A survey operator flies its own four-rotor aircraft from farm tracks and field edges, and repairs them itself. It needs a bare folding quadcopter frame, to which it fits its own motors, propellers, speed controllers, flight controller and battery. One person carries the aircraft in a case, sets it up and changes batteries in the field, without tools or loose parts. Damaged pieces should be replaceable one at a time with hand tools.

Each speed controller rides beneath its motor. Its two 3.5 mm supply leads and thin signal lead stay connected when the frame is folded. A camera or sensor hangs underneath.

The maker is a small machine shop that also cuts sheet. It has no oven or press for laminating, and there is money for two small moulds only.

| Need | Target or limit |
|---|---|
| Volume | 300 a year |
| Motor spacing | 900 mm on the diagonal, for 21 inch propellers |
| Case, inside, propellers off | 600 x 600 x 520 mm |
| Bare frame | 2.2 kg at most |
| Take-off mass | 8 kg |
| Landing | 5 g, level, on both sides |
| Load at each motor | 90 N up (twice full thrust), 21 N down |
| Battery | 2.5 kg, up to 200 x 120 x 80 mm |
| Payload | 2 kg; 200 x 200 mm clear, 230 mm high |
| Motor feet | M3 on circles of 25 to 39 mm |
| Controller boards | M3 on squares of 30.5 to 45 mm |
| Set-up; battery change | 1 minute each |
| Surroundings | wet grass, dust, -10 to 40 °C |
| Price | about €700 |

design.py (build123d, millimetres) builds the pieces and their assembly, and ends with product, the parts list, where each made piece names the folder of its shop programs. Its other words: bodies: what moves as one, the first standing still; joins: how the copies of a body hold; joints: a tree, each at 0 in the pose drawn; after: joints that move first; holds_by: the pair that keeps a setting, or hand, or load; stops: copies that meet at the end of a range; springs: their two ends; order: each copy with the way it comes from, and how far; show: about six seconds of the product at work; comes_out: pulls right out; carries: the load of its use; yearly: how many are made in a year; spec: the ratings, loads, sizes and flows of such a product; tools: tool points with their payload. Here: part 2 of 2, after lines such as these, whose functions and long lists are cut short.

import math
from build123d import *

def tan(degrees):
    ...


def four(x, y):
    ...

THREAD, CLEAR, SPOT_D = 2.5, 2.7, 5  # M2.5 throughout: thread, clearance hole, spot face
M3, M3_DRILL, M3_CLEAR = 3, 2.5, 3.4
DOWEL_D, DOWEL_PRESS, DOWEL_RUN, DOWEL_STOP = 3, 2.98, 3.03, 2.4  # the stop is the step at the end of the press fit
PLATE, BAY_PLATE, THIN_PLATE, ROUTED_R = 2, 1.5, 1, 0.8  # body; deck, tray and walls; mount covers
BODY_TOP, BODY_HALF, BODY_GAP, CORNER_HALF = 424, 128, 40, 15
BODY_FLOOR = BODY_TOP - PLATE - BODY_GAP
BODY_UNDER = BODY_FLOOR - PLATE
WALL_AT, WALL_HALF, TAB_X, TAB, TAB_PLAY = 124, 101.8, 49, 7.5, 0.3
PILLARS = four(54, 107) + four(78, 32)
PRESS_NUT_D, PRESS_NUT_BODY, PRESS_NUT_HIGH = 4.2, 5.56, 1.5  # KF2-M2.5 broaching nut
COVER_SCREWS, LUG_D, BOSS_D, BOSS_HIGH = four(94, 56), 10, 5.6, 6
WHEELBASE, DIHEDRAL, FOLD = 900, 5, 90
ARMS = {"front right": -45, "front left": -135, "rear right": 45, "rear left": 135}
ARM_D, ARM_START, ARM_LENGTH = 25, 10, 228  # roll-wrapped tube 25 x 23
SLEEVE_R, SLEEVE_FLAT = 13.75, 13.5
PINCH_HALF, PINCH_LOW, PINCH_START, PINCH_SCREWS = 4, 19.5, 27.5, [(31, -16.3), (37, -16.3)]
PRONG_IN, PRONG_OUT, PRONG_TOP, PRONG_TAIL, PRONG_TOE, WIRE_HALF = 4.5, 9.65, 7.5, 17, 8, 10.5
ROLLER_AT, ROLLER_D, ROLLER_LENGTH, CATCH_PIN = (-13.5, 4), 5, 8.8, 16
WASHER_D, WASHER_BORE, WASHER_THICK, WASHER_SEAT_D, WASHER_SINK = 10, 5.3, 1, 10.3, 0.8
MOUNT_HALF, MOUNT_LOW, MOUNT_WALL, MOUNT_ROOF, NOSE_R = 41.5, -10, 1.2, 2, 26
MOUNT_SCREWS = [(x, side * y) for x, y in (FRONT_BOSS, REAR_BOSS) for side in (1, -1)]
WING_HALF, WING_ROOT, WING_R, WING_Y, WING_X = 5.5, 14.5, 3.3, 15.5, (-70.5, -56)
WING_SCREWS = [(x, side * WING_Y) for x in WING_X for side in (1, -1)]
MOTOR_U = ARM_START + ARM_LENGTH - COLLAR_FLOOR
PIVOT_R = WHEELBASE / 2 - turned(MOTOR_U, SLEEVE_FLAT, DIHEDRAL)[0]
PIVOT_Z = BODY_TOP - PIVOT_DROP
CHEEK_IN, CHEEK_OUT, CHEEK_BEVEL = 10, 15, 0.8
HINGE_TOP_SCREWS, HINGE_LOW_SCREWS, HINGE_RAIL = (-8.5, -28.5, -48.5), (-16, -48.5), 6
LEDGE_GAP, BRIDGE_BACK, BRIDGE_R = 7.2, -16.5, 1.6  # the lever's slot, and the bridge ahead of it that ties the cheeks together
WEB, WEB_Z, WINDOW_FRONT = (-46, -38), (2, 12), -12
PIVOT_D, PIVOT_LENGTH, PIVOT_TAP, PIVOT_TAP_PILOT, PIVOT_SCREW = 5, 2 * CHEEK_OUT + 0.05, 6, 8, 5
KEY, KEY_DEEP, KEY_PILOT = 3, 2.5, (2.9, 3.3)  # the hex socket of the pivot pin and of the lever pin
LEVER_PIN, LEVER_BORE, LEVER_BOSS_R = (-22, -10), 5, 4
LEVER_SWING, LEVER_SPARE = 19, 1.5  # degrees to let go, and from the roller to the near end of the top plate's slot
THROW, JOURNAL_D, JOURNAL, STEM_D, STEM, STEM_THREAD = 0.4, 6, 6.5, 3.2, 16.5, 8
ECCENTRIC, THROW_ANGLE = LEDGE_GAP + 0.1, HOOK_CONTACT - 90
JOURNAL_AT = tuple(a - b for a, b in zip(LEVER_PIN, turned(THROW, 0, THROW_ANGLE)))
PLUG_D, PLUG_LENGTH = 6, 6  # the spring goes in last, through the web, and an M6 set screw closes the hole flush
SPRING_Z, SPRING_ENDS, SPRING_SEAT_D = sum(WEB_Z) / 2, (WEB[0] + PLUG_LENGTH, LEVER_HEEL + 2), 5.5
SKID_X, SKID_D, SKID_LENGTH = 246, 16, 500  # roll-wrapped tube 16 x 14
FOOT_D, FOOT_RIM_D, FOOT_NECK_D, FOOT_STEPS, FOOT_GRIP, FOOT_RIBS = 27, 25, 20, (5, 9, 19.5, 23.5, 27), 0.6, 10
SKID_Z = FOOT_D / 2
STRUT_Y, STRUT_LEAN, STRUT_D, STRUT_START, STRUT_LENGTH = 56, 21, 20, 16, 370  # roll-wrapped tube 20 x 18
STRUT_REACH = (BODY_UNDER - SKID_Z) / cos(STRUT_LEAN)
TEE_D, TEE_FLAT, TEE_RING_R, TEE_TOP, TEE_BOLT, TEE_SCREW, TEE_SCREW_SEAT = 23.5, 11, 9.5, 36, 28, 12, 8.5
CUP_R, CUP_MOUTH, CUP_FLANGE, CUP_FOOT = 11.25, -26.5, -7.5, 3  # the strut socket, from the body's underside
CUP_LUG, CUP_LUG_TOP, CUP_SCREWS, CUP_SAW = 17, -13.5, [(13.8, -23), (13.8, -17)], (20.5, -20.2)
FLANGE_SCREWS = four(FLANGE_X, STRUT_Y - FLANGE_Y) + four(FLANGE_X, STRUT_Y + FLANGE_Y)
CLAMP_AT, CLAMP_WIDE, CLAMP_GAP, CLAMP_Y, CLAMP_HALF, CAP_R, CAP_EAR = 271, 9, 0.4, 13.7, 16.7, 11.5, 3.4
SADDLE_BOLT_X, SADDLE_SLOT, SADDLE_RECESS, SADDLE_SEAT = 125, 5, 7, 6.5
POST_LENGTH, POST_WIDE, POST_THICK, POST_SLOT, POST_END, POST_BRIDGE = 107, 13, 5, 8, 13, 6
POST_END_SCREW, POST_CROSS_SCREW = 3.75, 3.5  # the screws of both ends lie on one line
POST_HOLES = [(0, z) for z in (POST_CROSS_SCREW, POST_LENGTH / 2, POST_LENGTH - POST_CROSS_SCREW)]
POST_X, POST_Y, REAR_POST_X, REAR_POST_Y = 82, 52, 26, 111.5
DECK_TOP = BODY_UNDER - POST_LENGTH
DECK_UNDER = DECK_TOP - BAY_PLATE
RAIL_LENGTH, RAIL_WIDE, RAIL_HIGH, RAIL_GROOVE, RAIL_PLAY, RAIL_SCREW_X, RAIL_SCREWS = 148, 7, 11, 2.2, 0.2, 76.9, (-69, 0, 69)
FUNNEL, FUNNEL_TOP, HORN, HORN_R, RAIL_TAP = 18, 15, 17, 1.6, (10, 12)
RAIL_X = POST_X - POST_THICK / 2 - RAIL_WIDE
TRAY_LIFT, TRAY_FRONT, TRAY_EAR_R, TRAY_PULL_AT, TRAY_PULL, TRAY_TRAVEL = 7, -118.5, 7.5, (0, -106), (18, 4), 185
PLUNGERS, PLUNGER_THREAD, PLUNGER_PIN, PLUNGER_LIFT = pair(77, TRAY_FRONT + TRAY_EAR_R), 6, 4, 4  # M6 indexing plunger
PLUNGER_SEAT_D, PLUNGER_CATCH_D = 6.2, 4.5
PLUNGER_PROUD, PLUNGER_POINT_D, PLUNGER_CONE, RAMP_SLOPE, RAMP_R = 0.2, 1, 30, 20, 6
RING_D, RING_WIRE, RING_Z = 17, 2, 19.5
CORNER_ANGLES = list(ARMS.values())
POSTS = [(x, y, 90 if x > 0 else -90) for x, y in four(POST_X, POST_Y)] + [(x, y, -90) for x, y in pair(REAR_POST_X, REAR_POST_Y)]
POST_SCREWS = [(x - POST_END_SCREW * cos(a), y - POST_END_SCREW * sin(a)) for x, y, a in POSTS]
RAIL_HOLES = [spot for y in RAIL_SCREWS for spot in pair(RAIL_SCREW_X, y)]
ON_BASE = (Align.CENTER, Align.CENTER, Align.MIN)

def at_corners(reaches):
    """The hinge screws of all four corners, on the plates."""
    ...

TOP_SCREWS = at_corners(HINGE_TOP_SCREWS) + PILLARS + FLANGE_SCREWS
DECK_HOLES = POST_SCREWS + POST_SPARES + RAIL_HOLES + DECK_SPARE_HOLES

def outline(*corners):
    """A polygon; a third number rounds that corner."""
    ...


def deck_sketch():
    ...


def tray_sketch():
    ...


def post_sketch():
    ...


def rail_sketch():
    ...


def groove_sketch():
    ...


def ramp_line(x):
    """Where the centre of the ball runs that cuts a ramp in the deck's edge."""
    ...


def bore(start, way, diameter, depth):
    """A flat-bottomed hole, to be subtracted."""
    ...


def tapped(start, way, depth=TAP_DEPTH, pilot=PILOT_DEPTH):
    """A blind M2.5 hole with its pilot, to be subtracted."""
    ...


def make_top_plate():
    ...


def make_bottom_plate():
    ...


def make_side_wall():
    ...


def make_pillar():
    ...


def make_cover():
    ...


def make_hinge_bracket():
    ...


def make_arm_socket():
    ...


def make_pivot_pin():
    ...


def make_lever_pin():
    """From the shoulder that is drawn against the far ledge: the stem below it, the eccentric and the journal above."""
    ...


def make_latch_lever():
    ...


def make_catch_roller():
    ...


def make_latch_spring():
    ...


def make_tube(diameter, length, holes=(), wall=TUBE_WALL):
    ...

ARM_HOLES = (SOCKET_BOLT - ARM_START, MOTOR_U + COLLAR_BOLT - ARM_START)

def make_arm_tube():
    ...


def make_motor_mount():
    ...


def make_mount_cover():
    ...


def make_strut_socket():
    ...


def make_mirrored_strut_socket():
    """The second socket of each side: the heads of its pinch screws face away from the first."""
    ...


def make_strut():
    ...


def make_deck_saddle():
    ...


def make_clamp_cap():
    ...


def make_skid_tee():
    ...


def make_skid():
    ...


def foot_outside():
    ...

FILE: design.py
def foot_bore():
    radius, end = (SKID_D - FOOT_GRIP) / 2, FOOT_STEPS[-1]
    with BuildPart() as room:
        revolve(Plane.XZ * outline((0, FOOT_STEPS[0]), (radius, FOOT_STEPS[0]), (radius, end - 0.8), (radius + 0.6, end), (0, end)), Axis.Z)
    return room.part


def make_foot():
    with BuildPart() as foot:
        add(foot_outside())
        add(foot_bore(), mode=Mode.SUBTRACT)
    return foot.part


# Battery bay


def make_deck():
    with BuildPart() as deck:
        extrude(deck_sketch(), BAY_PLATE)
        with Locations(DECK_HOLES):
            Hole(CLEAR / 2)
        with Locations(four(SADDLE_BOLT_X, STRUT_Y)):
            Hole(M3_CLEAR / 2)
        with Locations(PLUNGERS):
            Hole(PLUNGER_CATCH_D / 2)
        for x, _ in PLUNGERS:
            start, end = map(Vector, ramp_line(x))
            add(bore(start, end - start, 2 * RAMP_R, (end - start).length), mode=Mode.SUBTRACT)
    return deck.part


def make_bay_post():
    with BuildPart() as post:
        extrude(Plane.XZ * post_sketch(), POST_THICK / 2, both=True)
        add([*tapped((-POST_END_SCREW, 0, POST_LENGTH), (0, 0, -1)), *tapped((-POST_END_SCREW, 0, 0), (0, 0, 1))], mode=Mode.SUBTRACT)
        with Locations(Plane.XZ):
            with Locations(POST_HOLES):
                Hole(CLEAR / 2)
    return post.part


def make_tray_rail():
    with BuildPart() as rail:
        extrude(Plane.YZ * rail_sketch(), RAIL_WIDE)
        extrude(Plane.YZ * groove_sketch(), RAIL_GROOVE, mode=Mode.SUBTRACT)
        add([hole for y in RAIL_SCREWS for hole in tapped((RAIL_SCREW_X - RAIL_X, y, 0), (0, 0, 1), *RAIL_TAP)], mode=Mode.SUBTRACT)
        add([bore((0, y, POST_CROSS_SCREW), (1, 0, 0), THREAD, RAIL_WIDE) for y in (POST_Y, -POST_Y)], mode=Mode.SUBTRACT)
    return rail.part


def make_battery_tray():
    with BuildPart() as tray:
        extrude(tray_sketch(), BAY_PLATE)
        with Locations(PLUNGERS):
            Hole(PLUNGER_SEAT_D / 2)
    return tray.part


# Bought parts


def make_screw(length, d=THREAD):
    """ISO 4762."""
    head, key = {2.5: (4.5, 2), 3: (5.5, 2.5)}[d]
    with BuildPart() as screw:
        revolve(Plane.XZ * outline((0, -length), (d / 2 - 0.3, -length), (d / 2, 0.3 - length), (d / 2, 0), (head / 2, 0), (head / 2, d - 0.25), (head / 2 - 0.25, d), (0, d)), Axis.Z)
        with BuildSketch(Plane.XY.offset(d)):
            RegularPolygon(key / 2, 6, major_radius=False)
        extrude(amount=-0.55 * d, mode=Mode.SUBTRACT)
    return screw.part


def make_button_screw(length):
    """ISO 7380, M3."""
    with BuildPart() as screw:
        with BuildSketch(Plane.XZ):
            with BuildLine():
                Polyline((1.15, 1.65), (0, 1.65), (0, -length), (M3 / 2 - 0.35, -length), (M3 / 2, 0.35 - length), (M3 / 2, 0), (2.85, 0), (2.85, 0.25))
                RadiusArc((2.85, 0.25), (1.15, 1.65), -3)
            make_face()
        revolve(axis=Axis.Z)
        with BuildSketch(Plane.XY.offset(1.65)):
            RegularPolygon(1, 6, major_radius=False)
        extrude(amount=-1.1, mode=Mode.SUBTRACT)
    return screw.part


def make_spring_plug():
    """ISO 4026."""
    with BuildPart() as plug:
        Cylinder(PLUG_D / 2, PLUG_LENGTH, align=(Align.CENTER, Align.CENTER, Align.MAX))
        chamfer(plug.edges().sort_by(Axis.Z)[0], 0.6)
        with BuildSketch():
            RegularPolygon(KEY / 2, 6, major_radius=False)
        extrude(amount=-KEY_DEEP, mode=Mode.SUBTRACT)
    return plug.part


def make_nut(d, flats, high, collar=0):
    """ISO 4032, ISO 4035 and, with its collar, ISO 10511."""
    with BuildPart() as nut:
        with BuildSketch():
            RegularPolygon(flats / 2, 6, major_radius=False)
        extrude(amount=high)
        if collar:
            Cylinder(0.47 * flats, high + collar, align=ON_BASE)
        Hole(d / 2)
    return nut.part


def make_press_nut():
    with BuildPart() as nut:
        Cylinder(PRESS_NUT_BODY / 2, PRESS_NUT_HIGH, align=ON_BASE)
        Cylinder(PRESS_NUT_D / 2, 2 * PRESS_NUT_HIGH)  # the shank's teeth, 4.68 across, cut into the laminate
        Hole(THREAD / 2)
    return nut.part


def make_dowel(length):
    with BuildPart() as dowel:
        Cylinder(DOWEL_D / 2, length, align=ON_BASE)
        chamfer(dowel.edges().filter_by(GeomType.CIRCLE), 0.3)
    return dowel.part


def make_thrust_washer():
    return make_tube(WASHER_D, WASHER_THICK, wall=(WASHER_D - WASHER_BORE) / 2)


def make_plunger_body():
    with BuildPart() as body:
        with BuildSketch():
            RegularPolygon(5, 6, major_radius=False)
        extrude(amount=3)
        revolve(Plane.XZ * outline((0, -6), (PLUNGER_THREAD / 2, -6), (PLUNGER_THREAD / 2, 0), (3.5, 0), (3.5, 7, 0.8), (0, 7)), Axis.Z)
        Hole(PLUNGER_PIN / 2 + 0.03)
    return body.part


def make_plunger_pin():
    tip, radius, point = -2 * BAY_PLATE - TRAY_LIFT - PLUNGER_PROUD, PLUNGER_PIN / 2, PLUNGER_POINT_D / 2
    with BuildPart() as pin:
        revolve(Plane.XZ * outline((0, tip), (point, tip), (radius, tip + (radius - point) * tan(PLUNGER_CONE)), (radius, 7), (2.75, 7), (2.75, 13, 1.2), (0, 13)), Axis.Z)
        with Locations(Plane.XZ.shift_origin((0, 0, RING_Z))):
            Torus(RING_D / 2, RING_WIRE / 2)
    return pin.part


# Places


def facing(x, y, z, way):
    """A place whose +z points the given way: for a screw, the way of its head."""
    return Plane((x, y, z), z_dir=way).location


UP, DOWN = (0, 0, 1), (0, 0, -1)
HINGES = [Rot(0, 0, a) * Pos(PIVOT_R, 0, PIVOT_Z) for a in CORNER_ANGLES]
ROOTS = [hinge * Rot(0, -DIHEDRAL, 0) for hinge in HINGES]
MOTORS = [root * Pos(MOTOR_U, 0, 0) for root in ROOTS]
SIDES = [Rot(0, 0, a) for a in (0, 180)]
LEGS = [side * Pos(SKID_X, y, SKID_Z) * Rot(0, -STRUT_LEAN, 0) for side in SIDES for y in (-STRUT_Y, STRUT_Y)]
CUPS, HANDS = [leg * Pos(0, 0, STRUT_REACH) for leg in LEGS], (-1, 1, -1, 1)  # the side on which the heads of a socket's pinch screws lie
CLAMPS = [leg * Pos(0, 0, CLAMP_AT) for leg in LEGS]
FEET = [facing(x, y + math.copysign(FOOT_STEPS[0], y), SKID_Z, (0, -y, 0)) for x, y in four(SKID_X, SKID_LENGTH / 2)]
TRAY_TOP = DECK_TOP + TRAY_LIFT + BAY_PLATE

if __name__ == "__main__":
    wall, pillar, bracket, socket, lever = make_side_wall(), make_pillar(), make_hinge_bracket(), make_arm_socket(), make_latch_lever()
    pivot, roller, spring, washer = make_pivot_pin(), make_catch_roller(), make_latch_spring(), make_thrust_washer()
    tube, mount, mount_cover = make_arm_tube(), make_motor_mount(), make_mount_cover()
    cup, strut, saddle, cap, tee, skid, foot = make_strut_socket(), make_strut(), make_deck_saddle(), make_clamp_cap(), make_skid_tee(), make_skid(), make_foot()
    post, rail, plunger, plunger_pin = make_bay_post(), make_tray_rail(), make_plunger_body(), make_plunger_pin()
    screw = {length: make_screw(length) for length in (6, 8, 10, 12, 16, 25, 30)}
    mirrored_cup, lever_pin, catch_pin = make_mirrored_strut_socket(), make_lever_pin(), make_dowel(CATCH_PIN)
    deck_bolt, pivot_screw, plug = make_screw(14, M3), make_button_screw(PIVOT_SCREW), make_spring_plug()
    cross_nut, lock_nut, plunger_nut, press_nut = make_nut(THREAD, 5, 2), make_nut(M3, 5.5, 2.4, 1.6), make_nut(PLUNGER_THREAD, 10, 3), make_press_nut()
    assembly = Compound(children=[
        Pos(0, 0, BODY_UNDER) * make_bottom_plate(),  # Bottom plate-1
        Pos(0, 0, BODY_TOP - PLATE) * make_top_plate(),  # Top plate-1
        *[Rot(0, 0, a) * Pos(0, WALL_AT + BAY_PLATE / 2, BODY_FLOOR + BODY_GAP / 2) * Rot(90, 0, 0) * wall for a in (0, 90, 180, 270)],  # Side wall
        *[Pos(x, y, BODY_FLOOR) * pillar for x, y in PILLARS + FLANGE_SCREWS],  # Pillar
        *[Pos(x, y, BODY_TOP) * screw[8] for x, y in TOP_SCREWS],  # Top screw
        *[facing(x, y, BODY_UNDER, DOWN) * screw[8] for x, y in PILLARS + at_corners(HINGE_LOW_SCREWS)],  # Bottom screw
        Pos(0, 0, BODY_TOP) * make_cover(),  # Cover-1
        *[facing(x, y, BODY_TOP - PLATE, DOWN) * press_nut for x, y in COVER_SCREWS],  # Press nut
        *[Pos(x, y, BODY_TOP + BOSS_HIGH) * screw[10] for x, y in COVER_SCREWS],  # Cover screw
        *[hinge * bracket for hinge in HINGES],  # Hinge bracket
        *[hinge * facing(0, CHEEK_OUT, 0, (0, 1, 0)) * pivot for hinge in HINGES],  # Pivot pin
        *[hinge * facing(0, CHEEK_OUT - PIVOT_LENGTH, 0, (0, -1, 0)) * pivot_screw for hinge in HINGES],  # Pivot screw
        *[hinge * lever for hinge in HINGES],  # Latch lever
        *[hinge * Pos(JOURNAL_AT[0], -LEDGE_GAP / 2, JOURNAL_AT[1]) * Rot(-90, 0, -THROW_ANGLE) * lever_pin for hinge in HINGES],  # Lever pin
        *[hinge * facing(JOURNAL_AT[0], -CHEEK_OUT, JOURNAL_AT[1], (0, -1, 0)) * lock_nut for hinge in HINGES],  # Lever pin nut
        *[hinge * facing(SPRING_ENDS[0], 0, SPRING_Z, (1, 0, 0)) * spring for hinge in HINGES],  # Latch spring
        *[hinge * facing(WEB[0], 0, SPRING_Z, (-1, 0, 0)) * plug for hinge in HINGES],  # Spring plug
        *[root * socket for root in ROOTS],  # Arm socket
        *[root * facing(ROLLER_AT[0], 0, ROLLER_AT[1], (0, 1, 0)) * roller for root in ROOTS],  # Catch roller
        *[root * facing(ROLLER_AT[0], -CATCH_PIN / 2, ROLLER_AT[1], (0, 1, 0)) * catch_pin for root in ROOTS],  # Catch pin
        *[root * facing(0, side * (PRONG_OUT - WASHER_SINK), 0, (0, side, 0)) * washer for root in ROOTS for side in (1, -1)],  # Thrust washer
        *[root * facing(x, -PINCH_HALF, z, (0, -1, 0)) * screw[8] for root in ROOTS for x, z in PINCH_SCREWS],  # Socket screw
        *[root * Pos(ARM_START, 0, 0) * Rot(0, 90, 0) * tube for root in ROOTS],  # Arm tube
        *[root * Pos(ARM_START + u, 0, SLEEVE_FLAT) * screw[30] for root in ROOTS for u in ARM_HOLES],  # Arm cross screw
        *[root * facing(ARM_START + u, 0, -SLEEVE_FLAT, DOWN) * cross_nut for root in ROOTS for u in ARM_HOLES],  # Arm cross nut
        *[motor * mount for motor in MOTORS[:2]],  # Front motor mount
        *[motor * mount for motor in MOTORS[2:]],  # Rear motor mount
        *[motor * Pos(x, y, WING_HALF) * screw[10] for motor in MOTORS for x, y in WING_SCREWS],  # Collar screw
        *[motor * Pos(0, 0, MOUNT_LOW - THIN_PLATE) * mount_cover for motor in MOTORS],  # Mount cover
        *[motor * facing(x, y, MOUNT_LOW - THIN_PLATE, DOWN) * screw[6] for motor in MOTORS for x, y in MOUNT_SCREWS],  # Mount cover screw
        *[place * cup for place in CUPS[::2]],  # Strut socket
        *[place * mirrored_cup for place in CUPS[1::2]],  # Mirrored strut socket
        *[facing(x, y, BODY_UNDER - CUP_FOOT, DOWN) * screw[12] for x, y in FLANGE_SCREWS],  # Flange screw
        *[place * facing(x, hand * PINCH_HALF, z, (0, hand, 0)) * screw[8] for place, hand in zip(CUPS, HANDS) for x, z in CUP_SCREWS],  # Strut screw
        *[leg * Pos(0, 0, STRUT_START) * strut for leg in LEGS],  # Strut
        *[clamp * saddle for clamp in CLAMPS],  # Deck saddle
        *[clamp * cap for clamp in CLAMPS],  # Clamp cap
        *[clamp * facing(CAP_EAR, y, 0, (1, 0, 0)) * screw[10] for clamp in CLAMPS for y in (CLAMP_Y, -CLAMP_Y)],  # Cap screw
        *[facing(x, y, DECK_UNDER - SADDLE_SEAT, DOWN) * deck_bolt for x, y in four(SADDLE_BOLT_X, STRUT_Y)],  # Saddle bolt
        *[Pos(x, y, DECK_TOP) * lock_nut for x, y in four(SADDLE_BOLT_X, STRUT_Y)],  # Saddle nut
        *[leg * tee for leg in LEGS],  # Skid tee
        *[leg * facing(TEE_FLAT, 0, TEE_BOLT, (1, 0, 0)) * screw[25] for leg in LEGS],  # Tee cross screw
        *[leg * facing(-TEE_FLAT, 0, TEE_BOLT, (-1, 0, 0)) * cross_nut for leg in LEGS],  # Tee cross nut
        *[leg * facing(TEE_SCREW_SEAT, 0, TEE_SCREW, (1, 0, 0)) * screw[16] for leg in LEGS],  # Tee screw
        *[side * facing(SKID_X, -SKID_LENGTH / 2, SKID_Z, (0, 1, 0)) * skid for side in SIDES],  # Skid
        *[Pos(place.position) * Rot(math.copysign(90, place.position.Y), 0, 0) * foot for place in FEET],  # Foot
        Pos(0, 0, DECK_UNDER) * make_deck(),  # Deck-1
        *[Pos(x, y, DECK_TOP) * Rot(0, 0, a) * post for x, y, a in POSTS],  # Bay post
        *[Pos(x, y, BODY_FLOOR) * screw[8] for x, y in POST_SCREWS],  # Post screw
        *[facing(x, y, DECK_UNDER, DOWN) * screw[8] for x, y in POST_SCREWS],  # Deck screw
        *[side * Pos(RAIL_X, 0, DECK_TOP) * rail for side in SIDES],  # Tray rail
        *[facing(x, y, DECK_UNDER, DOWN) * screw[10] for x, y in RAIL_HOLES],  # Rail screw
        *[side * facing(POST_X + POST_THICK / 2, y, DECK_TOP + POST_CROSS_SCREW, (1, 0, 0)) * screw[10] for side in SIDES for y in (POST_Y, -POST_Y)],  # Rail side screw
        Pos(0, 0, TRAY_TOP - BAY_PLATE) * make_battery_tray(),  # Battery tray-1
        *[Pos(x, y, TRAY_TOP) * plunger for x, y in PLUNGERS],  # Plunger body
        *[Pos(x, y, TRAY_TOP) * Rot(0, 0, -math.copysign(45, x)) * plunger_pin for x, y in PLUNGERS],  # Ring pin
        *[facing(x, y, TRAY_TOP - BAY_PLATE, DOWN) * plunger_nut for x, y in PLUNGERS],  # Plunger nut
    ])


def copies(name, first, last=None):
    return [f"{name}-{n}" for n in range(first, (last or first) + 1)]


def share(name, k, each=1):
    """The copies that belong to the k-th arm or leg, counted from 0."""
    return copies(name, k * each + 1, (k + 1) * each)


def point(place, x=0, y=0, z=0):
    return [round(v, 4) for v in (place * Pos(x, y, z)).position]


def way(place, x, y, z):
    return [round(v, 6) for v in (place * Pos(x, y, z)).position - place.position]


def put(names, side, travel, **more):
    return {"put": names, "from": list(side), "travel": travel, **more}


def mount_of(k):
    return f"Front motor mount-{k + 1}" if k < 2 else f"Rear motor mount-{k - 1}"


def cup_of(k):
    return f"Mirrored strut socket-{k // 2 + 1}" if k % 2 else f"Strut socket-{k // 2 + 1}"


def hinge_steps(k):
    """Each piece is pinned before the next comes, and the spring goes in last."""
    hinge, root = HINGES[k], ROOTS[k]
    back, near, far = way(hinge, -1, 0, 0), way(hinge, 0, 1, 0), way(hinge, 0, -1, 0)
    washers = share("Thrust washer", k, 2)
    fork = [{"put": share("Arm socket", k)}, put(share("Catch roller", k), way(root, -1, 0, 0), 12), put(share("Catch pin", k), far, 22),
            put(washers[:1], near, 8), put(washers[1:], far, 8)]
    joint = [{"put": share("Hinge bracket", k)}, {"group": f"fork {k + 1}", "steps": fork}, put([f"@fork {k + 1}"], way(hinge, 1, 0, 0), 30),
             put(share("Pivot pin", k), near, 36), put(share("Pivot screw", k), far, 10),
             {"put": share("Latch lever", k), "path": [way(hinge, -8, 0, 5), way(hinge, 0, 0, -65)]}, put(share("Lever pin", k), near, 40), put(share("Lever pin nut", k), far, 10),
             put(share("Latch spring", k), back, 35), put(share("Spring plug", k), back, 16)]
    return [{"group": f"hinge {k + 1}", "steps": joint}, put([f"@hinge {k + 1}"], UP, 60)]


def arm_steps(k):
    """The cross screws leave the mount a little roll: its motor face is set true on a jig before the pinch screws are tightened."""
    root = ROOTS[k]
    out, up, down = way(root, 1, 0, 0), way(root, 0, 0, 1), way(root, 0, 0, -1)
    return [put(share("Arm tube", k), out, 40), put([mount_of(k)], out, 40), put(share("Arm cross screw", k, 2), up, 35),
            put(share("Socket screw", k, 2), way(root, 0, -1, 0), 20), put(share("Collar screw", k, 4), up, 20), put(share("Arm cross nut", k, 2), down, 10),
            put(share("Mount cover", k), down, 15), put(share("Mount cover screw", k, 4), down, 12)]


def gear_steps(side):
    """The skid clocks both tees, and these their struts. Nothing is tightened until both struts are home in their sockets."""
    leg, legs = LEGS[2 * side], (2 * side, 2 * side + 1)
    out = way(leg, 1, 0, 0)
    gear = [{"put": share("Skid", side)}, *[put(share("Skid tee", k), way(leg, 0, HANDS[k], 0), 220) for k in legs], put(share("Strut", side, 2), way(leg, 0, 0, 1), 25),
            put(share("Tee cross screw", side, 2), out, 30), put(share("Tee cross nut", side, 2), way(leg, -1, 0, 0), 10)]
    return [{"group": f"gear {side + 1}", "steps": gear}, put([f"@gear {side + 1}"], way(leg, 0, 0, -1), 140), put(share("Tee screw", side, 2), out, 20),
            *[put(share("Strut screw", k, 2), way(leg, 0, HANDS[k], 0), 20) for k in legs], put(share("Clamp cap", side, 2), out, 20), put(share("Cap screw", side, 4), out, 15)]


def made(folder, material, finish, **more):
    return {"folder": folder, "material": material, "finish": finish, **more}


def cap_screw(length, d=THREAD):
    return {"bought": f"ISO4762 M{d}x{length}", "finish": "blackened steel"}


def all_of(kind, value):
    return {f"{name} {kind}": value for name in ARMS}


PHENOLIC, CARBON = "phenolic laminate", "carbon fibre epoxy laminate"
ALLOY, HARD_ALLOY = "aluminium 6061-T6", "aluminium 7075-T6"
PIN_STEEL = "alloy steel 42CrMo4"  # as sold, about 30 HRC
WEAVE, BLACK, RED = "#34373c plastic", "#1f2226 anodised aluminium", "#a51e30 anodised aluminium"
PLUNGER = "indexing plunger with pull ring M6, 4 mm pin with cone point, 4 mm stroke, spring 5 to 12 N"
PINS = ("right ring pin", "left ring pin")

product = {
    "name": "Folding quadcopter frame, 900 mm",
    "yearly": 300,
    "pieces": {
        "Bottom plate": made("bottom_plate", PHENOLIC, WEAVE),
        "Top plate": made("top_plate", CARBON, WEAVE),  # woven sheet, cut with its fibres along the arms
        "Side wall": made("side_wall", PHENOLIC, WEAVE),
        "Pillar": made("pillar", ALLOY, RED),
        "Cover": made("cover", "ABS", "#24272c plastic"),
        "Hinge bracket": made("hinge_bracket", ALLOY, BLACK),
        "Pivot pin": made("pivot_pin", PIN_STEEL, "nickel"),
        "Lever pin": made("lever_pin", PIN_STEEL, "nickel", threads=[{"male": True, "d": M3, "pitch": 0.5, "from": [0, 0, STEM_THREAD - STEM], "to": [0, 0, -STEM]}]),
        "Latch lever": made("latch_lever", HARD_ALLOY, RED),
        "Latch spring": made("latch_spring", "stainless steel 304", "stainless steel"),
        "Arm socket": made("arm_socket", ALLOY, BLACK),
        "Catch roller": made("catch_roller", HARD_ALLOY, RED),
        "Arm tube": made("arm_tube", PHENOLIC, WEAVE),
        "Front motor mount": made("motor_mount", ALLOY, RED),
        "Rear motor mount": made("motor_mount", ALLOY, BLACK),
        "Mount cover": made("mount_cover", PHENOLIC, WEAVE),
        "Strut socket": made("strut_socket", ALLOY, BLACK),
        "Mirrored strut socket": made("mirrored_strut_socket", ALLOY, BLACK),
        "Strut": made("strut", PHENOLIC, WEAVE),
        "Deck saddle": made("deck_saddle", ALLOY, BLACK),
        "Clamp cap": made("clamp_cap", ALLOY, BLACK),
        "Skid tee": made("skid_tee", ALLOY, BLACK),
        "Skid": made("skid", CARBON, WEAVE),
        "Foot": made("foot", "rubber EPDM", "black rubber"),
        "Deck": made("deck", PHENOLIC, WEAVE),
        "Bay post": made("bay_post", ALLOY, BLACK),
        "Tray rail": made("tray_rail", "acetal (POM)", "black plastic"),
        "Battery tray": made("battery_tray", PHENOLIC, WEAVE),
        "Mount cover screw": cap_screw(6),
        **{name: cap_screw(8) for name in ("Top screw", "Bottom screw", "Socket screw", "Strut screw", "Post screw", "Deck screw")},
        **{name: cap_screw(10) for name in ("Cover screw", "Collar screw", "Cap screw", "Rail screw", "Rail side screw")},
        "Flange screw": cap_screw(12),
        "Tee screw": cap_screw(16),
        "Tee cross screw": cap_screw(25),
        "Arm cross screw": cap_screw(30),
        "Saddle bolt": cap_screw(14, M3),
        **{name: {"bought": f"ISO4032 M{THREAD}", "finish": "blackened steel"} for name in ("Arm cross nut", "Tee cross nut")},
        **{name: {"bought": f"ISO10511 M{M3}", "finish": "blackened steel"} for name in ("Saddle nut", "Lever pin nut")},
        "Pivot screw": {"bought": f"ISO7380 M{M3}x{PIVOT_SCREW}", "finish": "stainless steel"},
        "Spring plug": {"bought": f"ISO4026 M{PLUG_D}x{PLUG_LENGTH}", "finish": "blackened steel"},
        "Press nut": {"bought": "knurled broaching nut for laminate KF2-M2.5", "material": "stainless steel 303", "finish": "stainless steel", "grams": 0.3,
                      "threads": [{"male": False, "d": THREAD, "pitch": 0.45, "from": [0, 0, PRESS_NUT_HIGH], "to": [0, 0, -PRESS_NUT_HIGH]}]},
        "Catch pin": {"bought": f"hardened and ground dowel pin ISO 8734, {DOWEL_D} m6 x {CATCH_PIN}", "material": "stainless steel 420", "finish": "stainless steel", "grams": 0.9},
        "Thrust washer": {"bought": "NYLON M5"},
        "Plunger body": {"bought": PLUNGER, "material": "stainless steel 303", "finish": "stainless steel", "grams": 3,
                         "threads": [{"male": True, "d": PLUNGER_THREAD, "pitch": 1, "from": [0, 0, 0], "to": [0, 0, -6]}]},
        "Ring pin": {"bought": PLUNGER, "material": "stainless steel 303", "finish": "stainless steel", "grams": 4},
        "Plunger nut": {"bought": "ISO4035 M6", "finish": "stainless steel"},
    },

    "bodies": {
        "body": ["Bottom plate-1"],
        # Each catch roller is free to turn on its pin
        **{f"{name} arm": [mount_of(k)] + [copy for piece, each in (("Arm socket", 1), ("Catch roller", 1), ("Catch pin", 1), ("Thrust washer", 2), ("Socket screw", 2), ("Arm tube", 1), ("Arm cross screw", 2),
                                                                    ("Arm cross nut", 2), ("Collar screw", 4), ("Mount cover", 1), ("Mount cover screw", 4)) for copy in share(piece, k, each)]
           for k, name in enumerate(ARMS)},
        **{f"{name} lever": share("Latch lever", k) for k, name in enumerate(ARMS)},
        "tray": ["Battery tray-1", *copies("Plunger body", 1, 2), *copies("Plunger nut", 1, 2)],
        **{name: share("Ring pin", k) for k, name in enumerate(PINS)},
    },
    "joins": [
        *[[f"{a}-{n}", f"{b}-{n}", how] for n in (1, 2, 3, 4) for a, b, how in (
            ("Catch pin", "Arm socket", "press"), ("Arm socket", "Arm tube", "clamp"), ("Deck saddle", "Strut", "clamp"), ("Clamp cap", "Strut", "clamp"), ("Skid tee", "Strut", "clamp"))],
        *[[mount_of(k), f"Arm tube-{k + 1}", "clamp"] for k in range(4)],
        *[[cup_of(k), f"Strut-{k + 1}", "clamp"] for k in range(4)],
        *[[f"Skid tee-{k + 1}", f"Skid-{k // 2 + 1}", "clamp"] for k in range(4)],
        *[[f"Foot-{k + 1}", f"Skid-{skid}", "press"] for k, skid in enumerate((1, 2, 2, 1))],
        *[[name, "Top plate-1", "press"] for name in copies("Press nut", 1, 4)],
        *[[washer, f"Arm socket-{k + 1}", "glue"] for k in range(4) for washer in share("Thrust washer", k, 2)],  # a drop of cyanoacrylate keeps each in its seat
    ],
    "joints": [
        # With its arm folded, a lever goes on past 0 by its spare, to the end of its slot
        *[{"name": f"{name} latch", "type": "hinge", "on": "body", "moves": f"{name} lever", "at": point(HINGES[k], LEVER_PIN[0], 0, LEVER_PIN[1]),
           "axis": way(HINGES[k], 0, -1, 0), "range": [0, LEVER_SWING]} for k, name in enumerate(ARMS)],
        *[{"name": f"{name} fold", "type": "hinge", "on": "body", "moves": f"{name} arm", "at": point(HINGES[k]), "axis": way(HINGES[k], 0, 1, 0), "range": [0, FOLD],
           "after": {f"{name} latch": LEVER_SWING}, "holds_by": [f"Latch lever-{k + 1}", f"Catch roller-{k + 1}"]} for k, name in enumerate(ARMS)],
        {"name": "tray slide", "type": "slide", "on": "body", "moves": "tray", "at": [0, 0, TRAY_TOP], "axis": [0, -1, 0], "range": [0, TRAY_TRAVEL], "comes_out": True,
         "after": {name: PLUNGER_LIFT for name in PINS}, "holds_by": ["Ring pin-1", "Deck-1"]},
        *[{"name": name, "type": "slide", "on": "tray", "moves": name, "at": [*PLUNGERS[k], TRAY_TOP], "axis": [0, 0, 1], "range": [0, PLUNGER_LIFT]} for k, name in enumerate(PINS)],
    ],
    "stops": [
        *[{"joint": f"{name} latch", "at": at, "between": [f"Latch lever-{k + 1}", other]} for k, name in enumerate(ARMS)
          for at, other in ((0, f"Catch roller-{k + 1}"), (LEVER_SWING, "Top plate-1"))],
        *[{"joint": f"{name} fold", "at": at, "between": [f"Arm socket-{k + 1}", f"Hinge bracket-{k + 1}"]} for k, name in enumerate(ARMS) for at in (0, FOLD)],
        {"joint": "tray slide", "at": 0, "between": ["Battery tray-1", "Bay post-5"]},
    ],
    "springs": [{"copy": f"Latch spring-{k + 1}", "from": ["body", point(HINGES[k], SPRING_ENDS[0], 0, SPRING_Z)], "to": [f"{name} lever", point(HINGES[k], SPRING_ENDS[1], 0, SPRING_Z)]}
                for k, name in enumerate(ARMS)],
    "order": [
        {"put": ["Bottom plate-1"]},
        put(copies("Pillar", 1, 16), UP, 20), put(copies("Bottom screw", 1, 8), DOWN, 12),
        put([cup_of(k) for k in range(4)], DOWN, 20), put(copies("Flange screw", 1, 8), DOWN, 15),
        *[step for k in range(4) for step in hinge_steps(k)], put(copies("Bottom screw", 9, 24), DOWN, 12),
        {"group": "bay", "steps": [{"put": ["Deck-1"]},
                                   {"group": "tray", "steps": [{"put": ["Battery tray-1"]}, put(["Plunger body-1", "Ring pin-1"], UP, 20), put(["Plunger body-2", "Ring pin-2"], UP, 20),
                                                               put(copies("Plunger nut", 1, 2), DOWN, 12)]},
                                   put(["@tray"], UP, 15), put(["Tray rail-1"], (1, 0, 0), 15), put(["Tray rail-2"], (-1, 0, 0), 15), put(copies("Rail screw", 1, 6), DOWN, 15),
                                   put(copies("Bay post", 1, 6), UP, 20), put(copies("Rail side screw", 1, 2), (1, 0, 0), 14), put(copies("Rail side screw", 3, 4), (-1, 0, 0), 14),
                                   put(copies("Deck screw", 1, 6), DOWN, 12),
                                   put(copies("Deck saddle", 1, 4), DOWN, 15), put(copies("Saddle bolt", 1, 4), DOWN, 22), put(copies("Saddle nut", 1, 4), UP, 10)]},
        put(["@bay"], DOWN, 30), put(copies("Post screw", 1, 6), UP, 45),
        put(copies("Side wall", 1, 4), UP, 45),
        {"group": "lid", "steps": [{"put": ["Top plate-1"]}, put(copies("Press nut", 1, 4), DOWN, 6)]}, put(["@lid"], UP, 25), put(copies("Top screw", 1, 40), UP, 12),
        *gear_steps(0), *gear_steps(1),
        put(copies("Foot", 1, 2), (0, 1, 0), 30), put(copies("Foot", 3, 4), (0, -1, 0), 30),
        *[step for k in range(4) for step in arm_steps(k)],
        put(["Cover-1"], UP, 20), put(copies("Cover screw", 1, 4), UP, 14),
    ],
    "show": [
        {"move": all_of("latch", LEVER_SWING), "seconds": 0.4},
        {"move": all_of("fold", FOLD), "seconds": 1.5},
        {"move": all_of("fold", 0), "seconds": 1.5},
        {"move": all_of("latch", 0), "seconds": 0.3},
        {"move": {name: PLUNGER_LIFT for name in PINS}, "seconds": 0.3},
        {"move": {"tray slide": 120}, "seconds": 1},
        {"move": {"tray slide": 0}, "seconds": 1},
        {"move": {name: 0 for name in PINS}, "seconds": 0.3},
    ],
    "tools": [{"on": "Battery tray-1", "at": [0, 0, TRAY_TOP], "payload_kg": 2.5}],  # a six-cell pack of 22 Ah
    "carries": [{"on": ["Battery tray-1"], "newtons": 25}, {"on": ["Deck-1"], "newtons": 20}],
    "spec": {
        "grams": 2000,
        # The four arms are alike. Upward: twice a 21 inch rotor's full thrust, 25 N m on the hinge. Downward: a 5 g landing with the motor fitted.
        "loads": [{"on": mount_of(0), "newtons": newtons, "way": way(MOTORS[0], 0, 0, side), "at": point(MOTORS[0], 0, 0, SLEEVE_FLAT)} for newtons, side in ((90, 1), (21, -1))],
    },
}
